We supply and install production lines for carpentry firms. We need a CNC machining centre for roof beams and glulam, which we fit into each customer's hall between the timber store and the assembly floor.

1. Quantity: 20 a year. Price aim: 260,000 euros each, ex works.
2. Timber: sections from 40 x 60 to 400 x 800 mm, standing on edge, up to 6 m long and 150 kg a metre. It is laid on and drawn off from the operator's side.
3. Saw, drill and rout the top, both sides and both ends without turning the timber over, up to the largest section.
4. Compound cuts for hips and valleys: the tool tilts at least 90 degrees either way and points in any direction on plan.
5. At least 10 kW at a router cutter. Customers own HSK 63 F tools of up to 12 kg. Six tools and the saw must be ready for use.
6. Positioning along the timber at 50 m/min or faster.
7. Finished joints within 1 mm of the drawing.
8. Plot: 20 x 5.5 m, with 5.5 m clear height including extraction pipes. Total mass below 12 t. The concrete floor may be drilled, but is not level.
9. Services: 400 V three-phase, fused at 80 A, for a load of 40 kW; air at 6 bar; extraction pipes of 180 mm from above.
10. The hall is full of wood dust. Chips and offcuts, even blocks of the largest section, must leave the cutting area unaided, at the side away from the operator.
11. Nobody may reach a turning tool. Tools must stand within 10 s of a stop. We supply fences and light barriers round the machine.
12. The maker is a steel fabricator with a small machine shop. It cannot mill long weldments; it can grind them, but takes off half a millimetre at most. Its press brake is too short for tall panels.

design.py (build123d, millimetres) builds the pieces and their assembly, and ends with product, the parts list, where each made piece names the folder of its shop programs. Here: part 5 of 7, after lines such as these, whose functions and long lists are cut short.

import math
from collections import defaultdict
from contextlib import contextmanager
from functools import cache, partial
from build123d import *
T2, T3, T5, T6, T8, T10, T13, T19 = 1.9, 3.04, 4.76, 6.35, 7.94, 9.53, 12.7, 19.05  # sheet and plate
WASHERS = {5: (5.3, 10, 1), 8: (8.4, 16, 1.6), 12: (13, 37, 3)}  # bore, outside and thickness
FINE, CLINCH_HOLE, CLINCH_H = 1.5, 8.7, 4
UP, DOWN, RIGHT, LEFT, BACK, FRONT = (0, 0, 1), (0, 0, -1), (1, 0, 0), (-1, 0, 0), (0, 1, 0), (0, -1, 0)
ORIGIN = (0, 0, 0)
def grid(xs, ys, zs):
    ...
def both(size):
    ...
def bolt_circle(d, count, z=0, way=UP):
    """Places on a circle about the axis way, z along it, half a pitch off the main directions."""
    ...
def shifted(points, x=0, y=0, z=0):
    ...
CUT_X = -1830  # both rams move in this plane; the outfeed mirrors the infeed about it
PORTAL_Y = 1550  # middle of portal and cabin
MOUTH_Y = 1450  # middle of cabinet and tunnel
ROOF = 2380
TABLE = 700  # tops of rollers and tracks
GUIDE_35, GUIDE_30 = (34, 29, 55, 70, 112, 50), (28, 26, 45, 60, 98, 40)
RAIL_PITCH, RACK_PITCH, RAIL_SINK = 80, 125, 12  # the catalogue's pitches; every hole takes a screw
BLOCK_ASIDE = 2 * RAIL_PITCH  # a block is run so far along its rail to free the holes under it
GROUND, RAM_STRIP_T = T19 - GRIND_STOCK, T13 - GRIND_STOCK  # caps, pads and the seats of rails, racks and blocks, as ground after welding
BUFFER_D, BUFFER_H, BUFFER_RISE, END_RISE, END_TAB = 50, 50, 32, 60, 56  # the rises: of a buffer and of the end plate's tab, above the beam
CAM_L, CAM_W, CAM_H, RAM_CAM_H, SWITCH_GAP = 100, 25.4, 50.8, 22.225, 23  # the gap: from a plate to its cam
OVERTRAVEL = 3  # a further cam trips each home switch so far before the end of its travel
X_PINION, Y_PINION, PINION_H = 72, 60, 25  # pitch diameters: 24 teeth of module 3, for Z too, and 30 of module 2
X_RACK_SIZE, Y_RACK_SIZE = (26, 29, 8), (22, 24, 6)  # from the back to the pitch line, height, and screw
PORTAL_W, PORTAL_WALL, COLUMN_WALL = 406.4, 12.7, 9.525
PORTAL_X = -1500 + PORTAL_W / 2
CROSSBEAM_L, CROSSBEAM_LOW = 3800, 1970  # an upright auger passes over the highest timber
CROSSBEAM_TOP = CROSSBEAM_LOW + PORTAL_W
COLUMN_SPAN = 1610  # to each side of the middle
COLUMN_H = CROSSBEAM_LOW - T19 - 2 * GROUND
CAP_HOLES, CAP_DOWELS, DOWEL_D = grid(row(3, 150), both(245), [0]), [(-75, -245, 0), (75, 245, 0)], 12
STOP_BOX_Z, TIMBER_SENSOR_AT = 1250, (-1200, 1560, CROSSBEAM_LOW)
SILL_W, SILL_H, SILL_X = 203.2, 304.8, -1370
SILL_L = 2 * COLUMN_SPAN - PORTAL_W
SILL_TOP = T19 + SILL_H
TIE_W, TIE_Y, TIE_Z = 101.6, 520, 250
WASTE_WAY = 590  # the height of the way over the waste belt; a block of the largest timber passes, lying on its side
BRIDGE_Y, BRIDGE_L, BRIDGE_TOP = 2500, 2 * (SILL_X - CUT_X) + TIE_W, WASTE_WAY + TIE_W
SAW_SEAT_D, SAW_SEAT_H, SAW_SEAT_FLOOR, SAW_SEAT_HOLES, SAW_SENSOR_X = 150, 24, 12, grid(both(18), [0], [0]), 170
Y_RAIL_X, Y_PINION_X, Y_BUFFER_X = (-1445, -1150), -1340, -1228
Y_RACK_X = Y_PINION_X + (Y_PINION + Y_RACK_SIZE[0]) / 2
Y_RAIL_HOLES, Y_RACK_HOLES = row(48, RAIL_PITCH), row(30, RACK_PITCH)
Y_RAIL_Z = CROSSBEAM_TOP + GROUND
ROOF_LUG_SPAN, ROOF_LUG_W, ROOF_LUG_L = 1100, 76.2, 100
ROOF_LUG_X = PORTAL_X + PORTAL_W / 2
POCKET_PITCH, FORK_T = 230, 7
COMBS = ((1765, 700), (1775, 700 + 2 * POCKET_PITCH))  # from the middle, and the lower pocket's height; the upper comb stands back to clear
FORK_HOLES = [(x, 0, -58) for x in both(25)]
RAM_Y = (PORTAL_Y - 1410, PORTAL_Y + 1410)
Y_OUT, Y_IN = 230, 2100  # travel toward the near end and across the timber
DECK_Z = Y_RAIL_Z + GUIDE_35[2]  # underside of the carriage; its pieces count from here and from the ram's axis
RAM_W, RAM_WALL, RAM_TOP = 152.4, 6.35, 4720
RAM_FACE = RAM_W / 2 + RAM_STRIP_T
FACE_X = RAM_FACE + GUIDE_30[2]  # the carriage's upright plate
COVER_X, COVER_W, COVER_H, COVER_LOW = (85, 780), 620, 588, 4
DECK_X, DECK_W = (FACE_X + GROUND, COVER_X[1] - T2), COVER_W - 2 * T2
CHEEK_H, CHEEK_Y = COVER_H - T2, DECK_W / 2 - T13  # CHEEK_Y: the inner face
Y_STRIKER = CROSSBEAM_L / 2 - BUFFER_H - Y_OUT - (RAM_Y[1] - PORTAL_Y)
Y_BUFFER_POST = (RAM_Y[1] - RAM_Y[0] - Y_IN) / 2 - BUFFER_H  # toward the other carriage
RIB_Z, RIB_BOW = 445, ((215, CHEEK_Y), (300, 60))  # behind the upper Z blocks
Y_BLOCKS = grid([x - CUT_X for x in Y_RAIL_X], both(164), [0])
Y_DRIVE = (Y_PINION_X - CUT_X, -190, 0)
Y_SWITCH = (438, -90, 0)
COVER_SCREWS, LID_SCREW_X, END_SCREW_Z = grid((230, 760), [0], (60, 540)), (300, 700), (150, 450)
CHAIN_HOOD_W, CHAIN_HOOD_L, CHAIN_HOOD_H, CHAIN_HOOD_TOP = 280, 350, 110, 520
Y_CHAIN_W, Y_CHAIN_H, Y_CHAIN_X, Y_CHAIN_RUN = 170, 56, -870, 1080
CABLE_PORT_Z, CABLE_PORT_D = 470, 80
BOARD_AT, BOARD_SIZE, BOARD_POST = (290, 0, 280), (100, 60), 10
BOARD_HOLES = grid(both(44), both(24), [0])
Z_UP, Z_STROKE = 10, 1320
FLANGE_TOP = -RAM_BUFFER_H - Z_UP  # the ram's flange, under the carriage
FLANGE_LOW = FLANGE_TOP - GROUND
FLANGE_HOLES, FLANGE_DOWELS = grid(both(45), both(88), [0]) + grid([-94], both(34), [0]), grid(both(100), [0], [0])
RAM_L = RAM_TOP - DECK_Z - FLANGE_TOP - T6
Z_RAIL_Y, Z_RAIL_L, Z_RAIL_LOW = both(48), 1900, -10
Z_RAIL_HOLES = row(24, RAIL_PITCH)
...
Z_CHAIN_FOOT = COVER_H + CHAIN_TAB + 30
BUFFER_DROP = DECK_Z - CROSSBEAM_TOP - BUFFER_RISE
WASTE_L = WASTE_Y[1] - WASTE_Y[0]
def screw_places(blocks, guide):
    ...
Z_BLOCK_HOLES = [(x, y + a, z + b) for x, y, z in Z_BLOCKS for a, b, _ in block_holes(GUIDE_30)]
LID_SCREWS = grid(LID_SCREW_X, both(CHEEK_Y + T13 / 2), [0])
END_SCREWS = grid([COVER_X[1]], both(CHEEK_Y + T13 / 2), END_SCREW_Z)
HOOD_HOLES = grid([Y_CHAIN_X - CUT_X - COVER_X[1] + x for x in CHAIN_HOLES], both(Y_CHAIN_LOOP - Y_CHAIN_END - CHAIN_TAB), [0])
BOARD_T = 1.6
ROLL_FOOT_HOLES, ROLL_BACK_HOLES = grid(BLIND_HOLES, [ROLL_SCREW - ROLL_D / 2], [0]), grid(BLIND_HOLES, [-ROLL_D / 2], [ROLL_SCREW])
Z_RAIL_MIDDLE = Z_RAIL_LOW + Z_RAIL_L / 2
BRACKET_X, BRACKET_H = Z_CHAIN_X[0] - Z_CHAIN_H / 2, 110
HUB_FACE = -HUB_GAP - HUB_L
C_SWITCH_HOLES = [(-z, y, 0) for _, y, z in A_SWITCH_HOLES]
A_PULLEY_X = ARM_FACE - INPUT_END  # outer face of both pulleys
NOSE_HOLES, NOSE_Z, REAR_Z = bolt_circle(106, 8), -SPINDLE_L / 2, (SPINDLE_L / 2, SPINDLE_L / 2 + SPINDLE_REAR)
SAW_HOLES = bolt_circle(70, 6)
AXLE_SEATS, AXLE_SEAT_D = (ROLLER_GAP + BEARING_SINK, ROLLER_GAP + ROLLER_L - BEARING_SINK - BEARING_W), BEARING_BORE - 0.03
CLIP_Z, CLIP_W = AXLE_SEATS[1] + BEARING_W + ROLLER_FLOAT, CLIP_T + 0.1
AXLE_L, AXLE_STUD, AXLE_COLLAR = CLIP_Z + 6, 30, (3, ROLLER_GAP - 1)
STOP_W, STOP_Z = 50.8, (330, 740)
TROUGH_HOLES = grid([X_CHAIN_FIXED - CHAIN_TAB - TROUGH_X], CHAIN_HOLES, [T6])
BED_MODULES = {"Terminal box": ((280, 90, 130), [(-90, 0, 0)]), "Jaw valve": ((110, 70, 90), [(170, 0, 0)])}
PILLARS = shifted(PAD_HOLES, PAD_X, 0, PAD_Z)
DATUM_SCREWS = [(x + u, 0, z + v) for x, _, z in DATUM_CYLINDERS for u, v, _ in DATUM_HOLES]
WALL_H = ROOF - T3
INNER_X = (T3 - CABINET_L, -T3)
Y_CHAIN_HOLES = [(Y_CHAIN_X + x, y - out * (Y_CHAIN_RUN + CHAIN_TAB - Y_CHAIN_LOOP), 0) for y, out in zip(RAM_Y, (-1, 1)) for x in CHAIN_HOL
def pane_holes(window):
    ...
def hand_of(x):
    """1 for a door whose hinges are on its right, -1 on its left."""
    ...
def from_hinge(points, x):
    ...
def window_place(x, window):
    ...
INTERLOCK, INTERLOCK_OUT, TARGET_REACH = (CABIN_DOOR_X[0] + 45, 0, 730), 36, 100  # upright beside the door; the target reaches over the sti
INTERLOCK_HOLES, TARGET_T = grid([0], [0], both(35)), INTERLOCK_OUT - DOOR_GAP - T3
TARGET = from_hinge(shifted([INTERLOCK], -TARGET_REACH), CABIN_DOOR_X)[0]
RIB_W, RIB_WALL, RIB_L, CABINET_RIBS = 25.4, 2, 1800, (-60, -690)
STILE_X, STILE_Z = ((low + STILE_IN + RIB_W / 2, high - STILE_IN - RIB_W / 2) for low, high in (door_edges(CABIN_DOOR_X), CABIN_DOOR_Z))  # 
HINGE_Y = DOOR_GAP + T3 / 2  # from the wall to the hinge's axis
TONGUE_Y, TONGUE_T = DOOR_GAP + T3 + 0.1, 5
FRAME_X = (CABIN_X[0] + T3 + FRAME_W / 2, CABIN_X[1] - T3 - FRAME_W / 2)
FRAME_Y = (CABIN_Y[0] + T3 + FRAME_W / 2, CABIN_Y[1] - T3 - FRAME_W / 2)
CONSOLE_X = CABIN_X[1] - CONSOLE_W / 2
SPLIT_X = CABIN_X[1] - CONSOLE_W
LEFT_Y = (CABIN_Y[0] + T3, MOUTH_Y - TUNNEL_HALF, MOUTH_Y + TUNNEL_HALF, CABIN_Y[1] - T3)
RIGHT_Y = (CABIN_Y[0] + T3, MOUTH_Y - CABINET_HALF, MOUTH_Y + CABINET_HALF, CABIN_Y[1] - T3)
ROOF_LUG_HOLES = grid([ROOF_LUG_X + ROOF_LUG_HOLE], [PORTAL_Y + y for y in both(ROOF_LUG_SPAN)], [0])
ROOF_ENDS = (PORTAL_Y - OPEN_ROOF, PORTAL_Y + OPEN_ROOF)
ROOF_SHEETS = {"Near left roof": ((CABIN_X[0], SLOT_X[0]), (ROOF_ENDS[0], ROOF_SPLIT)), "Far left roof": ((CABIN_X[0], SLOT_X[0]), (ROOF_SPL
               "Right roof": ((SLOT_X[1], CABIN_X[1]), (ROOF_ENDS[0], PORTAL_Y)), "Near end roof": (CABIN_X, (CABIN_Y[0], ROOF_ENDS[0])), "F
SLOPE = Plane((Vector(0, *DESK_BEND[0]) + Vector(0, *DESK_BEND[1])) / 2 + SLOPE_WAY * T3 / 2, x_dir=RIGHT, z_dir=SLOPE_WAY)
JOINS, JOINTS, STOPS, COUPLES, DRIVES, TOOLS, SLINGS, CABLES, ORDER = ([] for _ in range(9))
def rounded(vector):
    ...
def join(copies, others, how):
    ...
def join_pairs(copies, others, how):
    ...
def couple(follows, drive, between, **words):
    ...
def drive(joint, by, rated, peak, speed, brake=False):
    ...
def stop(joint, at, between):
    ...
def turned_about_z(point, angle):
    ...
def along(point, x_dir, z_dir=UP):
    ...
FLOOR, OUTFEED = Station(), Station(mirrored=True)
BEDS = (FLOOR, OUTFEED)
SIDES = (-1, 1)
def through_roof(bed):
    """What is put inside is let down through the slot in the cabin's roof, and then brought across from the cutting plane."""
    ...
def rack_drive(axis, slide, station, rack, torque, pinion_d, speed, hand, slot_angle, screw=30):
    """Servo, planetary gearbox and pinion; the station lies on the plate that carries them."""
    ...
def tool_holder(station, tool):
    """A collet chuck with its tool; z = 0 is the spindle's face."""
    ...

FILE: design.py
def fit_magazine(column, out):
    inward, pockets = (0, -out, 0), []
    for span, z in COMBS:
        comb = FLOOR.at((CUT_X, PORTAL_Y + out * span, z))
        comb.weld("Magazine comb", column, (0, out * (FORK_T + T13) / 2, 0), way=LEFT)
        for pocket in (comb, comb.at((0, 0, POCKET_PITCH))):
            pockets.append((pocket, pocket.put("Tool fork", way=inward, travel=30)))
            pocket.screws(shifted(FORK_HOLES, y=-out * FORK_T / 2), 6, 16, inward)
    for (pocket, fork), tool in zip(pockets, ("Router cutter", "Router cutter", "Auger")):
        with pocket.bench(f"tool of {fork[0]}", UP, 70):
            join(tool_holder(pocket.at(Plane((0, -out * HSK_GROOVE, 0), z_dir=inward)), tool), fork, "snap")


def fit_waste_belt(sills):
    belt = FLOOR.at((CUT_X, sum(WASTE_Y) / 2, 0))
    with belt.bench("waste conveyor", BACK, WASTE_L):
        slider = belt.put("Waste slider", (0, (WASTE_L - SLIDER_L) / 2 - SLIDER_END, DRUM_Z + DRUM_D / 2))
        sides = [belt.weld("Waste side", slider, turned_about_z((out * WASTE_W / 2, 0, WASTE_SIDE / 2), 90 - 90 * out), way=(out, 0, 0))[0] for out in SIDES]
        for out, side in zip(SIDES, sides):
            belt.weld("Drum plate", [side], *grid([out * (WASTE_W + T10) / 2], both(WASTE_L / 2), [DRUM_Z]), way=(out, 0, 0))
        drums = []
        for name, unit, y, way in (("waste drum", "Drum motor", WASTE_L / 2, BACK), ("waste idler", "Idler", -WASTE_L / 2, UP)):
            drum = belt.at(Plane((-WASTE_W / 2, y, DRUM_Z), z_dir=RIGHT))
            drums.append(belt.step(drum.copies(f"{unit} axle") + drum.joint(name, "hinge", DOWN).copies(f"{unit} shell"), way, 150))
            for out in SIDES:
                end = belt.at(Plane((out * (WASTE_W / 2 + T10), y, DRUM_Z), z_dir=(out, 0, 0)))
                end.put("Washer 12", travel=20)
                end.screws([(0, 0, WASHERS[12][2])], 12, 30)
    for out, side, sill in zip(SIDES, sides, sills):
        FLOOR.weld("Chute", [side, sill], turned_about_z((CUT_X, MOUTH_Y, 0), 90 - 90 * out), travel=200)
    band = belt.put("Waste belt", along((DRUM_IN + 5 - WASTE_W / 2, -WASTE_L / 2, DRUM_Z), BACK, RIGHT), in_place="threaded")
    couple("waste idler", "waste drum", [drums[1][1], drums[0][1]], belt=band[0])
    drive("waste drum", drums[0], 33, 60, 405)


COLUMN_SPOTS = [(PORTAL_X, PORTAL_Y + out * COLUMN_SPAN, 0) for out in SIDES]
PRESS_AT, SAW_SEAT_AT = (PRESS_X, PRESS_Y + PRESS_POST_W / 2, PRESS_TOP), (CUT_X, BRIDGE_Y, BRIDGE_TOP)


def build_portal():
    """Gives each carriage's station, the rack and the buffers."""
    spots, cap_z = COLUMN_SPOTS, T19 + COLUMN_H
    sill_feet = [turned_about_z((2 * CUT_X - SILL_X, PORTAL_Y + out * SILL_L / 2, 0), 90 - 90 * out) for out in SIDES]
    with FLOOR.bench("portal base"):
        sill = FLOOR.put("Sill", (SILL_X, PORTAL_Y, T19 + SILL_H / 2))
        FLOOR.weld("Earth stud", sill, SILL_STUD)
        tie = FLOOR.weld("Sill tie", sill, (CUT_X, TIE_Y, TIE_Z), way=LEFT)
        outer_sill = FLOOR.weld("Sill", tie, (2 * CUT_X - SILL_X, PORTAL_Y, T19 + SILL_H / 2), way=LEFT)
        posts = join_pairs(FLOOR.put("Bridge post", *grid((SILL_X, 2 * CUT_X - SILL_X), [BRIDGE_Y], [SILL_TOP])), sill + outer_sill, "weld")
        FLOOR.weld("Sill bridge", posts, (CUT_X, BRIDGE_Y, WASTE_WAY + TIE_W / 2))
        FLOOR.weld("Sill foot", outer_sill, *sill_feet, way=DOWN)
        for bed, under in zip(BEDS, (sill, outer_sill)):
            bed.weld("Press post", under, PRESS_AT)
        columns = [FLOOR.weld("Column", sill, (x, y, T19), way=(0, out, 0))[0] for (x, y, _), out in zip(spots, SIDES)]
        join_pairs(FLOOR.put("Column foot", spots[0], along((*spots[1][:2], T19), RIGHT, DOWN), way=DOWN), columns, "weld")
        caps = join_pairs(FLOOR.put("Column cap", *shifted(spots, z=cap_z)), columns, "weld")
    fit_waste_belt(outer_sill + sill)
    for column, spot, out in zip(columns, shifted(spots, 0, -PORTAL_W / 2, STOP_BOX_Z), SIDES):
        fit_magazine([column], out)
        fit_modules(FLOOR.at(spot), STOP_BOX)
    # Only the near column is dowelled; at the far one the screws' play takes up the length.
    join(FLOOR.put("Dowel", *shifted(CAP_DOWELS, *spots[0][:2], cap_z - 2), travel=40), caps[:1], "press")
    *rail_seats, rack_seat = (along((x, PORTAL_Y, CROSSBEAM_TOP), BACK) for x in (*Y_RAIL_X, Y_RACK_X))
    cams = [*RAM_Y, *(y + out * (Y_OUT - OVERTRAVEL + CAM_L / 2) for y, out in zip(RAM_Y, SIDES))]
    with FLOOR.bench("crossbeam", UP, 200):
        beam = FLOOR.put("Crossbeam", (PORTAL_X, PORTAL_Y, CROSSBEAM_LOW + PORTAL_W / 2))
        FLOOR.weld("Crossbeam pad", beam, *shifted(spots, z=CROSSBEAM_LOW - GROUND), way=DOWN)
        FLOOR.weld("Crossbeam strip", beam, *rail_seats)
        FLOOR.weld("Y rack strip", beam, rack_seat)
        for out in SIDES:
            FLOOR.weld("Crossbeam end", beam, (PORTAL_X, PORTAL_Y + out * (CROSSBEAM_L + T13) / 2, CROSSBEAM_LOW + PORTAL_W / 2), way=(0, out, 0))
        FLOOR.weld("Home cam", beam, *[along((CUT_X + Y_SWITCH[0], y + Y_SWITCH[1], CROSSBEAM_TOP), BACK) for y in cams])
        FLOOR.weld("Slot ledge", beam, along((PORTAL_X - PORTAL_W / 2, PORTAL_Y, ROOF), LEFT, DOWN), way=LEFT)
        FLOOR.weld("Roof lug", beam, *[along((ROOF_LUG_X, PORTAL_Y + y, WALL_H), RIGHT, DOWN) for y in both(ROOF_LUG_SPAN)], way=RIGHT)
    FLOOR.screws([p for spot in spots for p in shifted(CAP_HOLES, *spot[:2], cap_z)], 16, 35, DOWN)
    ranges = ([-Y_OUT, Y_IN], [-Y_IN, Y_OUT])
    carriages = [FLOOR.at((CUT_X, y, DECK_Z)).joint(f"Y{n}", "slide", BACK, f"carriage {n}", range=travel) for n, y, travel in zip((1, 2), RAM_Y, ranges)]
    blocks = [copy for carriage in carriages for copy in carriage.copies("Block 35", *[along(p, BACK) for p in shifted(Y_BLOCKS, z=-GUIDE_35[2])])]
    FLOOR.step(FLOOR.copies("Y rail", *[Pos(Z=GROUND) * seat.location for seat in rail_seats]) + blocks)
    FLOOR.rail_screws(grid(Y_RAIL_X, [PORTAL_Y + y for y in Y_RAIL_HOLES], [Y_RAIL_Z + GUIDE_35[1] - RAIL_SINK]), 30, UP, blocks, (0, BLOCK_ASIDE, 0))
    rack = FLOOR.put("Y rack", Pos(Z=GROUND) * rack_seat.location)
    FLOOR.screws(grid([Y_RACK_X], [PORTAL_Y + y for y in Y_RACK_HOLES], [Y_RAIL_Z + Y_RACK_SIZE[1] - RAIL_SINK]), Y_RACK_SIZE[2], 25)
    buffers = [FLOOR.at(Plane((Y_BUFFER_X, PORTAL_Y + out * CROSSBEAM_L / 2, CROSSBEAM_TOP + BUFFER_RISE), z_dir=(0, -out, 0))).put("Buffer", travel=15) for out in SIDES]
    return carriages, rack, buffers


def fit_portal_units():
    seat = FLOOR.at(SAW_SEAT_AT)
    seat.put("Saw seat")
    seat.screws(shifted(SAW_SEAT_HOLES, z=SAW_SEAT_FLOOR), 8, 20)
    fit_modules(seat.at(along((SAW_SENSOR_X, 0, 0), FRONT, RIGHT)), SAW_SENSOR)
    fit_modules(FLOOR.at(along(TIMBER_SENSOR_AT, RIGHT, FRONT)), TIMBER_SENSOR)


def build_ram(ram, carriage):
    """Gives the flange."""
    flange = ram.put("Ram flange", (0, 0, FLANGE_LOW))
    tube = ram.weld("Ram", flange, (0, 0, FLANGE_TOP))
    ram.weld("Ram cap", tube, (0, 0, FLANGE_TOP + RAM_L))
    ram.weld("Ram strip", tube, (RAM_FACE, 0, FLANGE_TOP), way=RIGHT)
    ram.weld("Balance lug", tube, along((BALANCER[0], RAM_W / 2, BALANCE_LUG_Z), BACK, DOWN), way=BACK)
    ram.weld("Ram chain bracket", tube, (0, 0, Z_CHAIN_END - CHAIN_TAB), way=FRONT)
    ram.put("Head plug", (-RAM_W / 2, 0, RAM_PORT_Z), way=LEFT, travel=30)
    ram.screws(shifted(PLUG_HOLES, -RAM_W / 2 - 3, 0, RAM_PORT_Z), 5, 10, LEFT)
    ram.put("Ram cam", *grid([RAM_FACE], [0], Z_CAMS), way=RIGHT, travel=30)
    ram.screws([p for z in Z_CAMS for p in shifted(RAM_CAM_HOLES, RAM_FACE + RAM_CAM_H - RAM_CAM_SINK, 0, z)], 6, 25, RIGHT)
    blocks = carriage.copies("Block 30", *[along((RAM_FACE, y, z), UP, RIGHT) for _, y, z in Z_BLOCKS])
    ram.step(ram.copies("Z rail", *[along((RAM_FACE, y, Z_RAIL_MIDDLE), UP, RIGHT) for y in Z_RAIL_Y]) + blocks, RIGHT)
    ram.rail_screws(grid([RAM_FACE + GUIDE_30[1] - RAIL_SINK], Z_RAIL_Y, [Z_RAIL_MIDDLE + z for z in Z_RAIL_HOLES]), 25, RIGHT, blocks, (0, 0, BLOCK_ASIDE))
    ram.put("Z rack", along((RAM_FACE, Z_RACK_Y, Z_RACK_MIDDLE), UP, RIGHT), way=RIGHT, travel=40)
    ram.screws(grid([RAM_FACE + X_RACK_SIZE[1] - RAIL_SINK], [Z_RACK_Y], [Z_RACK_MIDDLE + z for z in Z_RACK_HOLES]), X_RACK_SIZE[2], 30, RIGHT)
    return flange


def fit_chain(name, place, station, moving, fixed_holes, moving_holes):
    """An energy chain; each end's holes come with the way from which their screws go in, and the thickness there; thin sheet takes nuts."""
    SLINGS.append(station.put(name, place, in_place="threaded") + [station.body, moving.body])  # it is laid in link by link
    for end, (points, way, t) in ((station, fixed_holes), (moving, moving_holes)):
        heads = [tuple(Vector(p) + Vector(way) * CHAIN_BRACKET) for p in points]
        if t < T6:
            end.bolts(heads, 6, CHAIN_BRACKET + t, way)
        else:
            end.screws(heads, 6, 12 if t == T6 else 16, way)


def build_carriage(n, carriage, rack, buffer):
    """Gives the ram's station, and the buffer that faces the other carriage."""
    out = SIDES[n - 1]
    ram = carriage.joint(f"Z{n}", "slide", UP, f"ram {n}", range=[Z_UP - Z_STROKE, Z_UP])
    with carriage.bench(carriage.body, UP, 300):
        deck = carriage.put("Carriage deck")
        face = carriage.weld("Carriage face", deck, (FACE_X, 0, 0), way=LEFT)
        cheeks = carriage.weld("Carriage cheek", deck + face, (0, -DECK_W / 2, 0), (0, CHEEK_Y, 0))
        carriage.weld("Collar end", deck, (COLLAR_X[1] + T2 / 2, 0, 0), way=DOWN)
        carriage.weld("Carriage rib", face + cheeks, (0, 0, RIB_Z), travel=CHEEK_H - RIB_Z + 10)
        carriage.weld("Balancer shelf", face, (*BALANCER[:2], BALANCER_Z), way=LEFT)
        striker = carriage.weld("Striker", deck, along((Y_BUFFER_X - CUT_X, out * (Y_STRIKER - T19 / 2), 0), BACK), way=DOWN)
        post = carriage.at(turned_about_z((Y_BUFFER_X - CUT_X, -out * Y_BUFFER_POST, 0), 90 + 90 * out))
        post.weld("Buffer post", deck, way=DOWN)
        inner = post.put("Buffer", *facing([(0, 0, -BUFFER_DROP)], BACK), way=BACK, travel=15)
        board = carriage.at(along((BOARD_AT[0], -CHEEK_Y, BOARD_AT[2]), RIGHT, BACK))
        board.put("Board spacer", *BOARD_HOLES, travel=20)
        board.put("Sensor board", (0, 0, BOARD_POST), travel=20)
        board.screws(shifted(BOARD_HOLES, z=BOARD_POST + BOARD_T), 4, 20, path=[[0, 40, 0], [0, 0, 400]])
        carriage.put("Home switch", Y_SWITCH, travel=50)
        carriage.put("Home switch", *facing([Z_SWITCH], RIGHT), way=RIGHT, travel=45)
        upper = carriage.put("Ram buffer", *facing(UPPER_BUFFERS, DOWN), way=DOWN, travel=15)
        lower = carriage.put("Ram buffer", LOWER_BUFFER, travel=15)
        cylinder = (*BALANCER[:2], BALANCER_Z + T19)
        carriage.step(carriage.copies("Balance barrel", cylinder) + ram.copies("Balance rod", cylinder), UP, 130)
        carriage.screws(shifted(BALANCE_HOLES, *BALANCER[:2], BALANCER_Z), 10, 35, DOWN)
        seat = carriage.at(along(Z_DRIVE, BACK, RIGHT))
        seat.put("Gearbox spacer")
        rack_drive("Z", f"Z{n}", seat.at((0, 0, T10)), [f"Z rack-{n}"], 20, X_PINION, 500, -1, 0, 40)
        with ram.bench(ram.body, DOWN, RAM_L + 100):
            flange = build_ram(ram, carriage)
        carriage.screws(shifted(Z_BLOCK_HOLES, GROUND), 8, 30, RIGHT)
        ram.put("Lock nut M20", Plane((*BALANCER[:2], BALANCE_LUG_Z - BALANCE_LUG_T), z_dir=DOWN), way=DOWN, travel=40)
        ram_stop = ram.put("Ram stop", RAM_STOP, way=BACK, travel=60)
        ram.screws(shifted(RAM_STOP_HOLES, RAM_FACE, *RAM_STOP[1:]), 8, 30, RIGHT)
        rack_drive("Y", f"Y{n}", carriage.at((*Y_DRIVE[:2], GROUND)), rack, 12, Y_PINION, 833, -1, 0)
    heads = shifted(screw_places(Y_BLOCKS, GUIDE_35), z=GROUND)
    for side, aside in zip(SIDES, ([], [[0, -150, 0]])):  # the far ones come round the Z motor
        carriage.screws([p for p in heads if p[1] * side > 0], 8, 30, path=[[0, 0, 60], *aside, [0, 0, CHEEK_H]])
    stop(f"Y{n}", out * Y_OUT, striker + buffer)
    stop(f"Z{n}", Z_UP, flange + upper[:1])
    stop(f"Z{n}", Z_UP - Z_STROKE, ram_stop + lower)
    return ram, inner[0]


def close_carriage(n, carriage, ram):
    out = SIDES[n - 1]
    with carriage.bench(f"cover {n}", RIGHT, 720):
        cover = carriage.put("Cover end")
        lid = carriage.weld("Carriage lid", cover, (0, 0, COVER_H))
        carriage.weld("Chain hood", cover, (COVER_X[1], 0, CHAIN_HOOD_TOP), way=RIGHT)
        carriage.weld("Chain anchor", lid, (Z_CHAIN_X[1] + Z_CHAIN_H / 2, Z_CHAIN_Y, COVER_H))
        carriage.grommets([(COVER_X[1], 0, CABLE_PORT_Z)], CABLE_PORT_D, RIGHT, cover)
    carriage.screws(shifted(LID_SCREWS, z=COVER_H), 6, 10)
    carriage.screws(END_SCREWS, 6, 10, RIGHT)
    for side in SIDES:
        carriage.put("Cover side", (0, side * (COVER_W - T2) / 2, 0), way=(0, side, 0), travel=30)
        carriage.screws(shifted(COVER_SCREWS, y=side * COVER_W / 2), 6, 10, (0, side, 0))
    across = [Z_CHAIN_Y + y for y in CHAIN_HOLES]
    fit_chain("Z chain", (0, Z_CHAIN_Y, 0), carriage, ram, (grid([Z_CHAIN_X[1] + Z_CHAIN_H / 2], across, [Z_CHAIN_FOOT - CHAIN_TAB]), LEFT, T6), (grid([BRACKET_X], across, [Z_CHAIN_END - CHAIN_TAB]), RIGHT, T5))
    loop = along((Y_CHAIN_X, RAM_Y[n - 1] + out * Y_CHAIN_LOOP, ROOF + Y_CHAIN_H / 2), (0, out, 0))
    hood = [p for p in shifted(HOOD_HOLES, COVER_X[1], 0, CHAIN_HOOD_TOP - T3) if p[1] * out > 0]
    fit_chain("Y chain", loop, FLOOR, carriage, (shifted(Y_CHAIN_HOLES[2 * n - 2:2 * n], z=ROOF), UP, T3 + CLINCH_H), (hood, DOWN, T3))


def fit_blind(name, roll, carriage, side):
    """Pulls a blind out of its roll, and clamps its hem to the collar's skirt on that side."""
    hem = carriage.at(turned_about_z((BLIND_X, side * COLLAR_HALF, HEM_Z), 90 - 90 * side))
    SLINGS.append(hem.put(name, in_place="wound") + [roll.body, carriage.body])
    hem.put("Blind bar", (0, BLIND_T, 0), way=BACK, travel=20)
    for p in grid(BLIND_HOLES, [-T2], [0]):  # each is brought in at the cabin's doorway
        x, y, _ = hem.point(p)
        hem.screws([p], 5, 10, FRONT, path=[[0, -20 * side, 0], [0, 0, -300], [round(CUT_X + 190 - x), 0, 0], [0, round(CABIN_Y[0] - 100 - y), 0]])


def shut_slot(carriages):
    for carriage, out in zip(carriages, SIDES):
        with carriage.bench(f"collar of {carriage.body}", path=[[-200, 0, 0], [0, 0, 120], [-400, 0, 0]]):
            carriage.weld("Collar end", carriage.put("Collar"), (COLLAR_X[0] - T2 / 2, 0, 0), way=LEFT)
        carriage.screws(shifted(COLLAR_HOLES, z=-T2), 6, 10, DOWN)
        roll = FLOOR.at(turned_about_z((CUT_X + BLIND_X, PORTAL_Y + out * BLIND_SPAN, ROOF), 90 + 90 * out))
        roll.put("Blind roll")
        roll.screws(shifted(ROLL_FOOT_HOLES, z=-T3), 5, 10, DOWN)
        fit_blind("End blind", roll, carriage, out)
    roll = carriages[0].at((BLIND_X, COLLAR_HALF + ROLL_D / 2, -COLLAR_H))
    roll.put("Blind roll", way=BACK, travel=150)
    roll.screws(shifted(ROLL_BACK_HOLES, y=-T2), 5, 10, FRONT)
    fit_blind("Middle blind", roll, carriages[1], -1)


def fit_hub(turning, seat, name, pin, screws, way_low):
    """z is the depth in the joint."""
    join(turning.put("Diamond pin", (*pin[:2], HUB_FACE - PIN_L / 2), travel=30), seat, "press")
    hub = turning.put(name)
    join(turning.put("Cable grip", (0, 0, way_low), travel=80), hub, "press")
    turning.screws(screws, 6, 40)
    return hub


def fit_reducer(joint, name, seat, turning, shaft, out=0):
    """It goes in from the housing's face."""
    parts = [station.copies(f"{name} {part}", (0, 0, -out))[0] for station, part in ((seat, "case"), (turning, "output"), (shaft, "input"))]
    _, output, inp = seat.step(parts, DOWN, INPUT_END + 10)
    couple(shaft.body, joint, [inp, output], ratio=-REDUCER_RATIO, unit=True)

def build_head(n, ram):
    """Gives the stations of arm and spindle, both on the pivot."""
    arm = ram.at((0, 0, PIVOT)).joint(f"C{n}", "hinge", UP, f"arm {n}", range=[-C_RANGE, C_RANGE])
    head = arm.joint(f"A{n}", "hinge", RIGHT, f"spindle housing {n}", range=[-A_RANGE, A_RANGE])
    shaft = head.joint(f"spindle {n}", "hinge", DOWN)
    a_seat, c_seat = arm.at(Plane((ARM_FACE, 0, 0), z_dir=LEFT)), ram.at((0, 0, C_FACE))
    a_input, c_input = a_seat.joint(f"A{n} input", "hinge", DOWN), c_seat.joint(f"C{n} rotor", "hinge", UP)
    a_output, c_output = a_seat.at(body=head.body), c_seat.at(body=arm.body)
    plate = arm.at(Plane((ARM_FLOOR, 0, A_MOTOR_Z), z_dir=RIGHT))
    a_rotor = plate.joint(f"A{n} rotor", "hinge", UP)
    way_out = [[0, MOUTH_Y - RAM_Y[n - 1], 0], [1500, 0, 0]]  # under the crossbeam, and out between the columns
    with ram.bench(f"head {n}", path=[[0, 0, -700], *way_out]):
        casting = arm.put("Head arm")
        arm.put("A home switch", (ARM_FACE, 0, 0), way=RIGHT, travel=30)
        arm.screws(shifted(A_SWITCH_HOLES, 8), 4, 16, RIGHT)
        fit_reducer(f"A{n}", "A reducer", a_seat, a_output, a_input, A_OUT)
        a_seat.screws(bolt_circle(*A_CIRCLE, CASE_FRONT - A_OUT + A_SINK), 6, 40, DOWN)
        with head.bench(head.body, RIGHT, 260):
            spindle = head.step(head.copies("Spindle body") + head.copies("Spindle cover") + head.copies("Spindle nose", (0, 0, NOSE_Z)) + shaft.copies("Spindle shaft"))
            head.screws(shifted(NOSE_HOLES, z=NOSE_Z - NOSE_H + 8), 6, 25, DOWN)
            join(head.put("Head dowel", *facing(shifted(ADAPTER_PINS, (PIN_L - SPINDLE_W) / 2), LEFT), way=LEFT, travel=30), spindle[:1], "press")
            adapter = head.put("Adapter plate", along((-SPINDLE_W / 2 - ADAPTER_T, 0, 0), UP, LEFT), way=LEFT, travel=30)
            head.screws(shifted(ADAPTER_HOLES, 9 - SPINDLE_W / 2 - ADAPTER_T), 8, 25, LEFT)
            hub = fit_hub(a_output, adapter, "A hub", A_PIN, bolt_circle(*A_CIRCLE, A_FLOOR - A_SINK), A_WAY_LOW)
        heads, back = sorted(bolt_circle(*OUTPUT_CIRCLE, OUTPUT_END - A_OUT), key=lambda p: a_output.point(p).Z), [ARM_BACK - ARM_FACE, 0, 0]
        for p in heads[:2]:  # the lowest two come in over the heel, and are tightened with the axis turned
            a_output.screws([p], 8, 70, path=[[-77, 0, 0], [0, math.copysign(20, a_output.way(p).Y), 20], back])
        a_output.screws(heads[2:], 8, 70, path=[[-77, 0, 0], back])
        driven = a_input.pulley("A input pulley", INPUT_END - A_PULLEY_H, UP, 60)
        tube = join(a_output.put("A cable way", travel=210), hub, "glue")
        join(a_output.put("Way bush", (0, 0, A_WAY_END), travel=45), tube, "press")
        with arm.bench(f"A{n} motor", LEFT, 230):
            a_motor = plate.step(plate.copies("A motor") + a_rotor.copies("A rotor"))
            arm.put("A motor plate", (ARM_FLOOR, 0, A_MOTOR_Z), way=LEFT, travel=40)
            plate.screws(shifted(A_MOTOR_HOLES, z=-T6), 6, 16, DOWN)
            driving = a_rotor.pulley("A motor pulley", A_PULLEY_X - ARM_FLOOR, DOWN, 30)
        arm.screws(shifted(A_PLATE_HOLES, ARM_FLOOR - T6, 0, A_MOTOR_Z), 6, 16, LEFT)
        belt = arm.put("A belt", along((A_PULLEY_X + A_PULLEY_H - 2.5, 0, 0), UP, LEFT), in_place="wound")  # endless; it goes on slack
        arm.put("Arm cover", (ARM_BACK, 0, 0), way=LEFT, travel=30)  # the sealant at its heel is left out
        arm.screws(shifted(ARM_COVER_HOLES, ARM_BACK - T3), 5, 12, LEFT)
        hub = fit_hub(c_output, casting, "C hub", HUB_PIN, bolt_circle(*HUB_CIRCLE, -HUB_GAP - HUB_SINK), WAY_LOW)
        with c_seat.bench(f"C{n} housing", UP, 60):
            housing = c_seat.put("C housing")
            fit_reducer(f"C{n}", "Reducer", c_seat, c_output, c_input)
            c_seat.screws(bolt_circle(*CASE_CIRCLE, WEB_DEPTH), 6, 25)
            join(c_seat.put("Lip seal", way=DOWN, travel=30), housing, "press")  # pressed to its shoulder before the hub comes
            for pin, p in zip(("Head dowel", "Diamond pin"), shifted(FLANGE_DOWELS, z=C_HOUSING_H - PIN_L / 2)):
                join(c_seat.put(pin, p, travel=30), housing, "press")
            c_seat.put("A home switch", along(ORIGIN, DOWN, LEFT), way=DOWN, travel=30)
            c_seat.screws(shifted(C_SWITCH_HOLES, z=-8), 4, 16, DOWN)
        c_output.screws(bolt_circle(*OUTPUT_CIRCLE, OUTPUT_END), 8, 70)
        c_motor = c_seat.step(c_seat.copies("C motor", (0, 0, C_MOTOR_SEAT)) + c_input.copies("C rotor", (0, 0, C_MOTOR_SEAT)), UP, 60)
        c_seat.screws(bolt_circle(*C_MOTOR_CIRCLE, C_MOTOR_SEAT + 12), 6, 25)
        join(c_output.put("C cable way", travel=360), hub, "glue")
    ram.screws(shifted(FLANGE_HOLES, z=FLANGE_TOP), 8, 35, path=[[0, 0, 100], [-200, 0, 0]])
    gauge = shaft.at((0, 0, -GAUGE))
    with gauge.bench(f"tool {n}", path=[[0, 0, -40], *way_out]):
        if n == 1:
            holder = tool_holder(gauge, "Auger")
        else:
            holder = gauge.put("Saw arbor")
            gauge.put("Saw blade", (0, 0, -BLADE_SEAT), way=DOWN, travel=20)
            gauge.put("Saw flange", (0, 0, -BLADE_SEAT - BLADE_T), way=DOWN, travel=20)
            gauge.screws(shifted(SAW_HOLES, z=-BLADE_SEAT - BLADE_T - SAW_FLANGE_T), 8, 25, DOWN)
    join(holder, spindle[-1:], "snap")  # the drawbar's springs hold it and air lets it go
    couple(a_rotor.body, a_input.body, driving + driven, belt=belt[0])
    for joint, motor in ((f"C{n}", c_motor), (f"A{n}", a_motor)):
        drive(joint, motor, 268, 600, 120, brake=True)  # the reducer's ratings
    drive(shaft.body, [spindle[0], spindle[-1]], 16.4, 20, 18000 * 6)
    TOOLS.append({"on": spindle[-1], "at": rounded(gauge.point((0, 0, -COLLET_FACE))), "payload_kg": 12})
    return arm, head


def fit_datum_jaw(n, gripper, back):
    """The pad at the fence draws back, so that the open gripper passes a bowed timber."""
    datum = gripper.joint(f"datum {n}", "slide", FRONT, range=[0, DATUM_STROKE])
    bushes = join(gripper.put("Pillar bush", *facing(PILLARS, BACK), way=BACK, travel=30), back, "press")
    datum.put("Jaw pad", along((PAD_X, DATUM_Y, PAD_Z), UP, FRONT), way=FRONT, travel=30)
    pillars = datum.put("Jaw pillar", *facing(shifted(PILLARS, y=DATUM_Y), BACK), way=BACK, travel=50)
    for mount in facing(DATUM_CYLINDERS, BACK):
        cylinder = gripper.step(gripper.copies("Datum barrel", mount) + datum.copies("Datum rod", mount), BACK, 45)
    gripper.screws(shifted(DATUM_SCREWS, y=DATUM_L - 9), 8, 70, BACK)
    gripper.put("Jaw sensor", JAW_SENSOR, way=FRONT, travel=30)
    gripper.screws(shifted(JAW_SENSOR_HOLES, JAW_SENSOR[0], JAW_SENSOR[1] + 6 - JAW_SENSOR_SIZE[1], JAW_SENSOR[2]), 5, 20, FRONT)
    drive(datum.body, cylinder, 5400, 6000, 100)  # of both cylinders
    stop(datum.body, 0, cylinder)
    stop(datum.body, DATUM_STROKE, [pillars[0], bushes[0]])


def build_gripper(n, gripper, rack):
    """Gives the jaw's station, and the strikers."""
    jaw = gripper.joint(f"jaw {n}", "slide", BACK, range=[0, JAW_STROKE])
    sled = gripper.put("Gripper sled")
    post = gripper.weld("Gripper post", sled, (0, POST_W / 2, GROUND))
    back = gripper.weld("Gripper back", sled + post, way=FRONT)
    strap = gripper.weld("Stay strap", sled, (POST_W / 2, sum(STAY_Y) / 2, GROUND), way=RIGHT)
    for y, way in ((STAY_Y[0] + T6 / 2, FRONT), (STAY_Y[1] - T6 / 2, BACK)):
        gripper.weld("Stay side", sled + post + strap, (POST_W / 2, y, GROUND), way=way)
    jib = gripper.weld("Gripper jib", post, (0, JIB_Y[0], JIB_Z + JIB_H / 2))
    gripper.weld("Jib strip", jib, (0, JIB_RAIL_Y, JIB_RAIL_Z), way=DOWN)
    gripper.weld("Cylinder ear", jib, JAW_CYLINDER, way=LEFT)
    gripper.weld("Gripper chain plate", post, (0, 0, GRIP_CHAIN[2] + X_CHAIN_H / 2), way=BACK)
    strikers = gripper.weld("Striker", sled, *[(x - out * T19 / 2, X_STRIKER_Y, 0) for x, out in zip(X_STRIKERS, SIDES)], way=DOWN)
    fit_datum_jaw(n, gripper, back)
    blocks = jaw.copies("Block 30", *[along(p, BACK, DOWN) for p in shifted(JAW_BLOCKS, z=JIB_RAIL_Z)])
    gripper.step(gripper.copies("Jaw rail", *[along((x, JIB_RAIL_Y, JIB_RAIL_Z), BACK, DOWN) for x in JIB_RAIL_X]) + blocks, DOWN, 50)
    gripper.rail_screws(grid(JIB_RAIL_X, [JIB_RAIL_Y + y for y in JIB_RAIL_HOLES], [JIB_RAIL_Z - GUIDE_30[1] + RAIL_SINK]), 25, DOWN, blocks, (0, JAW_STROKE, 0))
    gripper.put("Home switch", X_SWITCH, travel=50)
    rack_drive("X", f"X{n}", gripper.at((*X_DRIVE[:2], GROUND)), rack, 20, X_PINION, 1000, 1 if gripper.mirrored else -1, 90)
    return jaw, strikers


def fit_jaw(gripper, jaw):
    mount = Plane(JAW_CYLINDER, z_dir=BACK)
    cylinder = gripper.step(gripper.copies("Jaw barrel", mount) + jaw.copies("Jaw rod", mount), BACK, JAW_REACH + 60)
    gripper.at(mount).screws(shifted(JAW_HOLES, z=-T13), 10, 30, DOWN)
    with jaw.bench(jaw.body, FRONT, 300):
        slide = jaw.put("Jaw slide", (0, JAW_Y, JAW_TOP))
        plate = jaw.weld("Jaw plate", slide, (0, JAW_Y, 0), way=DOWN)
        jaw.weld("Jaw rib", slide + plate, (PAD_X, JAW_Y - T19, JAW_TOP - GROUND), way=FRONT)
        jaw.weld("Jaw lug", slide, (JAW_CYLINDER[0], JAW_Y, JAW_CYLINDER[2]))
        pad = jaw.put("Jaw pad", along((PAD_X, JAW_Y, PAD_Z), UP, BACK), way=BACK, travel=30)
        jaw.screws(shifted(PILLARS, y=JAW_Y - T19), 12, 35, FRONT)
    jaw.screws(shifted(screw_places(JAW_BLOCKS, GUIDE_30), z=JAW_TOP - GROUND), 8, 30, DOWN)
    jaw.put("Lock nut M20", Plane((JAW_CYLINDER[0], JAW_Y - T19, JAW_CYLINDER[2]), z_dir=FRONT), way=FRONT, travel=40)
    drive(jaw.body, cylinder, 4000, 4400, 200)
    for end in (0, JAW_STROKE):
        stop(jaw.body, end, cylinder)
    TOOLS.append({"on": pad[0], "at": rounded(jaw.point((PAD_X, JAW_Y + T19, PAD_Z))), "payload_kg": 0})  # the rollers carry the timber


def weld_base(bed, halves):
    """A closed box under the beam: the tube in front, deck, bulkheads and back. Gives the places of its foot brackets."""
    def under(pieces, stations):
        """Of equal lengths of the base, the one at each station."""
        return [pieces[int((x - BASE_X0) * len(pieces) / (2 * BASE_HALF))] for x in stations]
    shoulders = join_pairs(bed.put("Bed shoulder", *grid(SHOULDER_X, [BED_Y0], [0]), way=DOWN), [halves[x > BED_X] for x in SHOULDER_X], "weld")
    decks = [bed.put(name, (x, BASE_Y, BASE_TOP), way=DOWN)[0] for name, x in zip(("Base deck", "Middle base deck", "Base deck"), BASE_SHEETS)]
    join_pairs(shoulders, under(decks, SHOULDER_X), "weld")
    join_pairs(decks[:-1], decks[1:], "weld")
    tubes = [bed.weld(name, above, (x, BASE_Y, BASE_LOW + BASE_H / 2), way=FRONT)[0] for name, x, above in zip(("Inner base tube", "Outer base tube"), BASE_HALVES, (decks[:2], decks[1:]))]
    join(tubes[:1], tubes[1:], "weld")
    bulkheads = bed.put("Base bulkhead", *grid(BULKHEAD_X, [BASE_Y0 + BASE_W], [BASE_LOW]), way=DOWN)
    backs = [bed.weld("Base back", [deck], (x, BASE_BACK, BASE_LOW), way=BACK)[0] for x, deck in zip(BASE_SHEETS, decks)]
    for pieces in (tubes, decks, backs):
        join_pairs(bulkheads, under(pieces, BULKHEAD_X), "weld")
    front, rear = [along((x, BASE_Y0, FOOT_Z), FRONT) for x in FRONT_FEET], [along((x, BASE_BACK + T5, FOOT_Z), BACK) for x in REAR_FEET]
    join_pairs(bed.put("Foot bracket", *front, way=FRONT), under(tubes, FRONT_FEET), "weld")
    join_pairs(bed.put("Foot bracket", *rear, way=BACK), under(backs, REAR_FEET), "weld")
    if bed is FLOOR:
        join_pairs(bed.put("Arm pad", *grid(CROSS_X, [BASE_Y], [BASE_DECK])), under(decks, CROSS_X), "weld")
    return front + rear


def weld_bed(bed):
    fences = ("Inner fence", "Outer fence") if bed is FLOOR else ("Inner outfeed fence", "Outer outfeed fence")
    halves = [bed.put("Bed beam", (x, BED_Y, BED_LOW + BED_W / 2), way=RIGHT)[0] for x in BED_HALVES]
    join(halves[:1], halves[1:], "weld")
    for beam, x, fence, out in zip(halves, BED_HALVES, fences, SIDES):
        bed.weld("Bed strip", [beam], *grid([x], X_RAIL_Y, [BED_TOP]))
        bed.weld("X rack strip", [beam], (x, X_RACK_Y, BED_TOP))
        bed.weld(fence, [beam], (x, FENCE_Y, FENCE_TOP), way=FRONT)
        bed.weld("Bed end", [beam], (BED_X + out * (BED_HALF + T13 / 2), BED_Y, BED_LOW + BED_W / 2), way=(out, 0, 0))
    bed.weld("Bed pad", halves[:1], (SILL_X, BED_Y, SILL_TOP), way=DOWN)
    brackets = weld_base(bed, halves)
    ribs = bed.weld("Tray rib", halves[:1], *grid([TRAY_X + x for x in TRAY_RIBS], [BED_Y0], [TRAY_Z - T3]), way=FRONT)
    FLOOR.weld("Entry tray", halves[:1] + ribs, Pos(bed.point((TRAY_X, BED_Y0, TRAY_Z))), way=FRONT)
    bed.weld("Box plate", halves, (BOX_X, BED_Y0, BOX_Z), way=FRONT)
    bed.weld("Chain trough", halves, (TROUGH_X, X_CHAIN_Y, TROUGH_Z), way=BACK)
    for travel in (OVERTRAVEL - X_IN - CAM_H, -CAM_H / 2, X_OUT - OVERTRAVEL):
        x = GRIP_X + X_SWITCH[0] + travel
        bed.weld("Home cam", [halves[x > BED_X]], along((x, BED_Y0 + BED_W + CAM_W / 2, GRIP_Z - SWITCH_GAP - CAM_L / 2), UP, RIGHT), way=BACK)
    feet = [tuple(bracket.from_local_coords((FOOT_OUT, 0, -FOOT_Z))) for bracket in brackets]
    bed.put("Levelling foot", *feet, way=DOWN)
    for foot in shifted(feet, z=FOOT_Z + FOOT_WALL):
        bed.put("Nut M24", foot, travel=70)


def fit_modules(plate, modules):
    """Housed units on a plate whose face looks along -y."""
    for name, (size, places) in modules.items():
        plate.put(name, *places, way=FRONT, travel=20)
    plate.screws(shifted(module_holes(modules), y=-3), 5, 10, FRONT)


def fit_rollers(name, carrier, points, way):
    """Each roller slides on its axle with both bearings, and comes off with circlip pliers."""
    places = [Plane(p, z_dir=way) for p in points]
    axles = carrier.put("Roller axle", *places, way=way, travel=AXLE_STUD + 5)
    for k, place in enumerate(places, 1):
        axle = carrier.at(place)
        roller = axle.joint(f"{name}.{k}", "hinge", UP)
        with axle.bench(roller.body, UP, AXLE_L):
            shell = roller.put("Roller", (0, 0, ROLLER_GAP))
            for z, end in zip(AXLE_SEATS, (DOWN, UP)):
                join(axle.step(axle.copies("Bearing inner ring", (0, 0, z)) + roller.copies("Bearing outer ring", (0, 0, z)), end, 30)[1:], shell, "press")
    join_pairs(carrier.put("Circlip", *[place.offset(CLIP_Z) for place in places], way=way, travel=15), axles, "snap")


def fit_press(n, bed):
    """Holds the timber down beside the cut; it lifts clear when the gripper comes."""
    post = bed.at(PRESS_AT)
    slide = post.joint(f"press {n}", "slide", UP, range=[-PRESS_STROKE, 0])
    cylinder = post.step(post.copies("Press barrel") + slide.copies("Press slide"), BACK)
    post.screws(shifted(PRESS_FEET, y=PRESS_FOOT), 8, 20, BACK)
    end = (0, PRESS_ROLLER_Y - PRESS_AT[1], PRESS_ROLLER_Z - PRESS_TOP)
    with slide.bench(slide.body, BACK, 30):
        slide.weld("Press arm", slide.put("Press plate"), end, way=BACK)
    slide.screws(shifted(PRESS_HOLES, y=T19), 10, 35, BACK)
    fit_rollers(f"press roller {n}", slide, [end], BACK)
    drive(slide.body, cylinder, 1000, 1180, 300, brake=True)
    for at in (-PRESS_STROKE, 0):
        stop(slide.body, at, cylinder)


def fit_cross_arm(name, arm, skids):
    middle, pad = sum(CROSS_Y) / 2, BASE_DECK + T10
    with arm.bench(name, FRONT, 300):
        tube = arm.put("Cross arm", (0, middle, CROSS_LOW + CROSS_H / 2))
        legs = arm.weld("Arm leg", tube, (0, LEG_Y, T10), way=DOWN) + arm.weld("Arm post", tube, (0, BASE_Y, pad + T10), way=DOWN)
        join_pairs(arm.put("Anchor plate", (0, LEG_Y, 0), way=DOWN) + arm.put("Leg plate", (0, BASE_Y, pad), way=DOWN), legs, "weld")
        arm.weld("Timber stop", tube, (0, CROSS_Y[0], STOP_Z[0]), way=FRONT)
        cap = arm.weld("Arm cap", tube, (0, CROSS_Y[1], CROSS_LOW + CROSS_H / 2), way=BACK)
        if skids:
            arm.weld("Skid", cap, *grid(SKID_X, [CROSS_Y[1] + T6], [SKID_TOP]), way=BACK)
        arm.put("Roller track", (0, middle, TABLE - TRACK_H))
        arm.screws(grid([0], [middle + y for y in TRACK_HOLES], [TABLE - TRACK_H + 3]), 6, 10)
    arm.screws(shifted(LEG_HOLES, 0, BASE_Y, pad + T10), 6, 16)


def fit_outfeed_arm(name, arm):
    spots = grid([0], OUTFEED_LEG_Y, [0])
    with arm.bench(name, FRONT, 300):
        tube = arm.put("Outfeed arm", (0, OUTFEED_ARM_Y[0], OUTFEED_ARM_LOW + OUTFEED_ARM_H / 2))
        legs = arm.weld("Outfeed leg", tube, *shifted(spots, z=T10), way=DOWN)
        join_pairs(arm.put("Anchor plate", *spots, way=DOWN), legs, "weld")
        arm.weld("Timber stop", tube, (0, OUTFEED_ARM_Y[0], STOP_Z[0]), way=FRONT)


BED_STOP_AT = (BED_X + BED_HALF + T13, BED_Y + BED_STOP_BOX[1], BED_LOW + BED_W / 2 + BED_STOP_BOX[2])


def build_conveyor(n, bed):
    """Gives the gripper's station."""
    gripper = bed.at((GRIP_X, GRIP_Y, GRIP_Z)).joint(f"X{n}", "slide", RIGHT, f"gripper {n}", range=[-X_IN, X_OUT])
    with bed.bench(f"conveyor {n}", RIGHT, 1600):
        weld_bed(bed)
        blocks = gripper.copies("Block 35", *shifted(X_BLOCKS, z=-GUIDE_35[2]))
        bed.step(bed.copies("X rail", *grid([BED_X], X_RAIL_Y, [X_RAIL_Z])) + blocks)
        bed.rail_screws(grid([BED_X + x for x in BED_HOLES], X_RAIL_Y, [X_RAIL_Z + GUIDE_35[1] - RAIL_SINK]), 30, UP, blocks, (BLOCK_ASIDE, 0, 0))
        rack = bed.put("X rack", (BED_X, X_RACK_Y, X_RAIL_Z))
        bed.screws(grid([BED_X + x for x in BED_RACK_HOLES], [X_RACK_Y], [X_RAIL_Z + X_RACK_SIZE[1] - RAIL_SINK]), X_RACK_SIZE[2], 30)
        buffers = [bed.at(Plane((BED_X + out * BED_HALF, X_BUFFER_Y, BED_TOP + BUFFER_RISE), z_dir=(-out, 0, 0))).put("Buffer", travel=15)[0] for out in SIDES]
        fit_modules(bed.at((BOX_X, BED_Y0 - T10, BOX_Z)), BED_MODULES)
        fit_modules(bed.at(turned_about_z(BED_STOP_AT, 90)), STOP_BOX)
        with gripper.bench(gripper.body):
            jaw, strikers = build_gripper(n, gripper, rack)
        gripper.screws(shifted(screw_places(X_BLOCKS, GUIDE_35), z=GROUND), 8, 30)
        for end, *pair in zip((-X_IN, X_OUT), strikers, buffers):
            stop(f"X{n}", end, pair)
        fit_jaw(gripper, jaw)
        moving = grid([GRIP_CHAIN[0] - CHAIN_TAB], [GRIP_CHAIN[1] + y for y in CHAIN_HOLES], [GRIP_CHAIN[2] + X_CHAIN_H / 2])
        fit_chain("X chain", (X_CHAIN_LOOP, X_CHAIN_Y, X_CHAIN_Z), bed, gripper, (shifted(TROUGH_HOLES, TROUGH_X, X_CHAIN_Y, TROUGH_Z), UP, T6), (moving, DOWN, T10))
    rollers = grid(ROLLER_X if bed is FLOOR else OUTFEED_ROLLER_X, [FENCE_Y], [ROLLER_Z])
    with through_roof(bed):
        bed.screws(shifted(BED_PAD_HOLES, SILL_X, BED_Y, BED_LOW), 12, 35, singly=True)
        fit_rollers(f"inner roller {n}", bed, rollers[:1], FRONT)
    fit_rollers(f"roller {n}", bed, rollers[1:], FRONT)
    return gripper


def hinge_axis(x, wall_y):
    return FLOOR.at((x[1] + hand_of(x) * HINGE_OUT, wall_y - HINGE_Y, 0))


KNUCKLES = grid([0], [0], HINGE_Z)


def fit_fans(sheet, spots):
    """Filter fans in a sheet whose outside looks along -y."""
    for spot in spots:
        sheet.step(sheet.copies("Filter fan", spot) + sheet.copies("Filter mat", spot), FRONT)
    sheet.bolts([p for spot in shifted(spots, y=-8) for p in shifted(VENT_HOLES, *spot)], 5, 8 + T3, FRONT)


def dress_cabinet_door(door, outside, leaf):
    door.weld("Door rib", leaf, *grid(CABINET_RIBS, [RIB_W / 2], [sum(DOOR_Z) / 2]), way=BACK)
    door.weld("Earth stud", leaf, *facing([DOOR_STUD], BACK), way=BACK)
    join(door.put("Door gasket", way=BACK, travel=40), leaf, "glue")
    fit_fans(outside, from_hinge(DOOR_VENTS, DOOR_X))
    outside.grommets(from_hinge(DOOR_BLANKS, DOOR_X), BLANK_D, FRONT, leaf)
    switch = outside.at(*from_hinge([MAIN_SWITCH], DOOR_X))
    switch.put("Main switch", way=FRONT)
    switch.bolts(shifted(SWITCH_HOLES, y=-8), 5, 8 + T3, FRONT)


def dress_cabin_door(door, outside, leaf):
    stiles = outside.weld("Door stile", leaf, *grid(STILE_X, [-RIB_W / 2], [sum(STILE_Z) / 2]), way=FRONT)
    outside.weld("Door rail", leaf + stiles, *grid([sum(STILE_X) / 2], [-RIB_W / 2], STILE_Z), way=FRONT)
    join(door.put("Cabin gasket", way=BACK, travel=40), leaf, "glue")
    outside.put("Interlock target", TARGET, way=FRONT, travel=30)
    outside.at(TARGET).bolts(shifted(INTERLOCK_HOLES, y=-TARGET_T), 5, TARGET_T + T3, FRONT)


def hang_door(name, x, wall_y, swing, lock_at, dress, panes, pane_t):
    """Gives the door's station."""
    axis, hand = hinge_axis(x, wall_y), hand_of(x)
    hung = axis.joint(name.lower(), "hinge", (0, 0, hand), range=[0, swing], after={f"{name.lower()} lock": 90}, holds_by="hand", lifts_off=True)
    door = hung.at((0, T3 / 2, 0))
    lock, outside = door.at(*from_hinge([lock_at], x)), door.at((0, -T3, 0))
    with door.bench(door.body, turn={"at": rounded(axis.point()), "axis": [0, 0, hand], "angle": 80}, path=[[0, 0, 28], [0, -150, 0]]):
        leaf = door.put(name)
        hung.weld("Hinge socket half" if hand > 0 else "Left hinge socket half", leaf, *KNUCKLES, way=(hand, 0, 0), travel=30)
        dress(door, outside, leaf)
        for glass, window in panes.items():
            door.put(glass, along(window_place(x, window), RIGHT, BACK), way=BACK, travel=40)
            outside.bolts(shifted(pane_holes(window), *window_place(x, window)), 5, T3 + pane_t, FRONT, washers=True)
        handle = lock.joint(f"{door.body} lock", "hinge", (0, -hand, 0), range=[0, 90])
        JOINTS[-1]["holds_by"] = lock.step(lock.copies("Lock case") + handle.copies("Lock handle"), FRONT, 30)
        lock.screws(LOCK_HOLES, 5, 10, BACK)
    handle.put("Lock tongue", Rot(Y=90 - 90 * hand), way=BACK, travel=20)
    handle.screws([(0, TONGUE_Y + TONGUE_T, 0)], 6, 12, BACK)
    return door


TUNNEL_FEET = [turned_about_z((TUNNEL_X - EDGE_W / 2, MOUTH_Y + y, 0), 90) for y in both(TUNNEL_HALF)]
OUTFEED_MOUTH = OUTFEED.at((2 * CUT_X - CABIN_X[0] - INNER_X[0], 0, 0))


def weld_tunnel(mouth, walls, lintel):
    """Gives the rail over its open end."""
    sides = join_pairs(mouth.put("Tunnel side", *grid(INNER_X[:1], [MOUTH_Y + y for y in both(TUNNEL_HALF + T3 / 2)], [0]), way=RIGHT), walls, "weld")
    top = mouth.weld("Tunnel top", sides + lintel, (INNER_X[0], MOUTH_Y, TUNNEL_H), way=RIGHT)
    posts = join_pairs(mouth.put("Tunnel post", *[foot * Pos(Z=T10) for foot in TUNNEL_FEET], way=RIGHT), sides, "weld")
    rail = mouth.weld("Tunnel rail", top + posts, (TUNNEL_X - EDGE_W / 2, MOUTH_Y, TUNNEL_H), way=RIGHT)
    join_pairs(mouth.put("Anchor plate", *TUNNEL_FEET, way=DOWN), posts, "weld")
    return rail

def build_cabin():
    top, middle = WALL_H - FRAME_W / 2, sum(CABIN_X) / 2
    with FLOOR.bench("cabin", UP, 2600):
        ends = FLOOR.put("End rail", (middle, FRAME_Y[0], top))
        rails = FLOOR.weld("Long rail", ends, *grid(FRAME_X, [PORTAL_Y], [top]), way=BACK)
        ends += FLOOR.weld("End rail", rails, (middle, FRAME_Y[1], top), way=BACK)
        near, far = (FLOOR.weld("Cabin post", [end], *grid((FRAME_X[0], SPLIT_X, FRAME_X[1]), [y], [0]), way=DOWN) for end, y in zip(ends, FRAME_Y))
        jambs = FLOOR.weld("Cabin post", rails[:1], *grid(FRAME_X[:1], [MOUTH_Y + y for y in both(TUNNEL_HALF + FRAME_W / 2)], [0]), way=DOWN)
        FLOOR.weld("Joining post", rails[1:], *grid([CABIN_X[1] - FRAME_W / 2], (JOIN_Y, 2 * CABINET_HALF - JOIN_Y), [0]), way=DOWN)
        near_left, header, far_left = (FLOOR.weld(name, rails[:1] + posts, (CABIN_X[0], y, 0), way=LEFT) for name, y, posts in
                                       (("Near left wall", LEFT_Y[0], [near[0], jambs[0]]), ("Outfeed header", LEFT_Y[1], []), ("Far left wall", LEFT_Y[2], [jambs[1], far[0]])))
        apron = FLOOR.weld("Outfeed apron", near_left + far_left, (CABIN_X[0], LEFT_Y[1], 0), way=LEFT)
        weld_tunnel(OUTFEED_MOUTH, near_left + far_left, header)
        near_right, _ = (FLOOR.weld(name, rails[1:] + posts, (CABIN_X[1] - T3, y, 0), way=RIGHT) for name, y, posts in (("Near right wall", RIGHT_Y[0], near[2:]), ("Far right wall", RIGHT_Y[2], far[2:])))
        door_post = FLOOR.weld("Cabin post", ends[:1], (CABIN_DOOR_X[1] + DOOR_LAP - FRAME_W / 2, FRAME_Y[0], 0), way=DOWN)  # behind the hinges
        frame = FLOOR.weld("Cabin door frame", ends[:1] + near[:2] + door_post, (SPLIT_X, CABIN_Y[0], 0), way=FRONT)
        hinge_axis(CABIN_DOOR_X, CABIN_Y[0]).weld("Hinge pin half", frame, *KNUCKLES, way=FRONT)
        wall = FLOOR.weld("Console wall", ends[:1] + near[1:], (CONSOLE_X, CABIN_Y[0], 0), way=FRONT)
        FLOOR.weld("Wide back wall", ends[1:] + far[:2], (SPLIT_X, CABIN_Y[1], 0), way=BACK)
        FLOOR.weld("Narrow back wall", ends[1:] + far[1:], (SPLIT_X, CABIN_Y[1], 0), way=BACK)
        for (name, (x, y)), under in zip(ROOF_SHEETS.items(), (rails[:1], rails[:1], rails[1:], ends[:1], ends[1:])):
            sheet = FLOOR.weld(name, under, (x[0], y[0], ROOF))
            ducts = [(u, v, ROOF) for u, v, _ in DUCTS if x[0] < u < x[1] and y[0] < v < y[1]]
            if ducts:
                FLOOR.weld("Duct spigot", sheet, *ducts)
        FLOOR.weld("Right roof", rails[1:], along((SLOT_X[1], ROOF_ENDS[1], WALL_H), RIGHT, DOWN))
        cheeks = FLOOR.weld("Desk cheek", wall, *grid([CONSOLE_X + x for x in both((DESK_W + T3) / 2)], CABIN_Y[:1], [DESK_Z]), way=FRONT)
        desk = FLOOR.weld("Desk", cheeks, (CONSOLE_X, CABIN_Y[0], DESK_Z), way=FRONT)
        fit_console(wall, desk)
        FLOOR.grommets([APRON_PORT], WALL_PORT_D, LEFT, apron)
        FLOOR.grommets([WALL_BLANK], BLANK_D, RIGHT, near_right)
        box, interlock = FLOOR.at(turned_about_z(WALL_STOP_BOX, -90)), FLOOR.at((INTERLOCK[0], CABIN_Y[0], INTERLOCK[2]))
        box.put("Stop box", way=FRONT, travel=30)
        box.bolts(shifted(module_holes(STOP_BOX), y=-3), 5, 3 + T3, FRONT)
        interlock.put("Door interlock", way=FRONT, travel=30)
        interlock.bolts(shifted(INTERLOCK_HOLES, y=-INTERLOCK_OUT), 5, INTERLOCK_OUT + T3, FRONT)
    FLOOR.screws(shifted(ROOF_LUG_HOLES, z=ROOF), 6, 10)


def hang_waste_flap():
    wall = FLOOR.at(turned_about_z((CUT_X, CABIN_Y[1] - T3, FLAP_Z), 90))
    wall.put("Waste flap", (T3, 0, 0), way=RIGHT, travel=30)
    wall.put("Flap bar", (T3 + FLAP_T, 0, 0), way=RIGHT, travel=30)
    wall.screws(FLAP_HOLES, 6, 12, LEFT)


def fit_console(wall, desk):
    console = FLOOR.at((CONSOLE_X, CABIN_Y[0], 0))
    slope = console.at((0, 0, DESK_Z)).at(SLOPE)
    console.grommets(shifted(CONSOLE_PORTS, y=T3), CONSOLE_PORT_D, BACK, wall)
    slope.put("Keypad", travel=20)
    slope.bolts(shifted(KEYPAD_HOLES, z=8), 5, 8 + T3)
    slope.put("Stop button", STOP_AT, travel=50)
    slope.put("Stop button nut", (*STOP_AT[:2], -T3), way=DOWN, travel=42)
    console.step(console.copies("Monitor", (0, 0, MONITOR_Z)) + console.copies("Monitor screen", (0, 0, MONITOR_Z)), FRONT)
    console.screws(shifted(MONITOR_HOLES, 0, T3, MONITOR_Z), 4, 10, BACK)
    join(console.put("Pendant", PENDANT_AT, way=FRONT), wall, "magnet")
    for name, (x, y) in (("Keyboard", KEYBOARD_AT), ("Mouse", MOUSE_AT)):
        join(console.put(name, (x, y, DESK_Z), travel=30), desk, "rests")


LAMP_AT = (TUNNEL_X - EDGE_W / 2, LAMP_Y, TUNNEL_H + EDGE_W / 2)
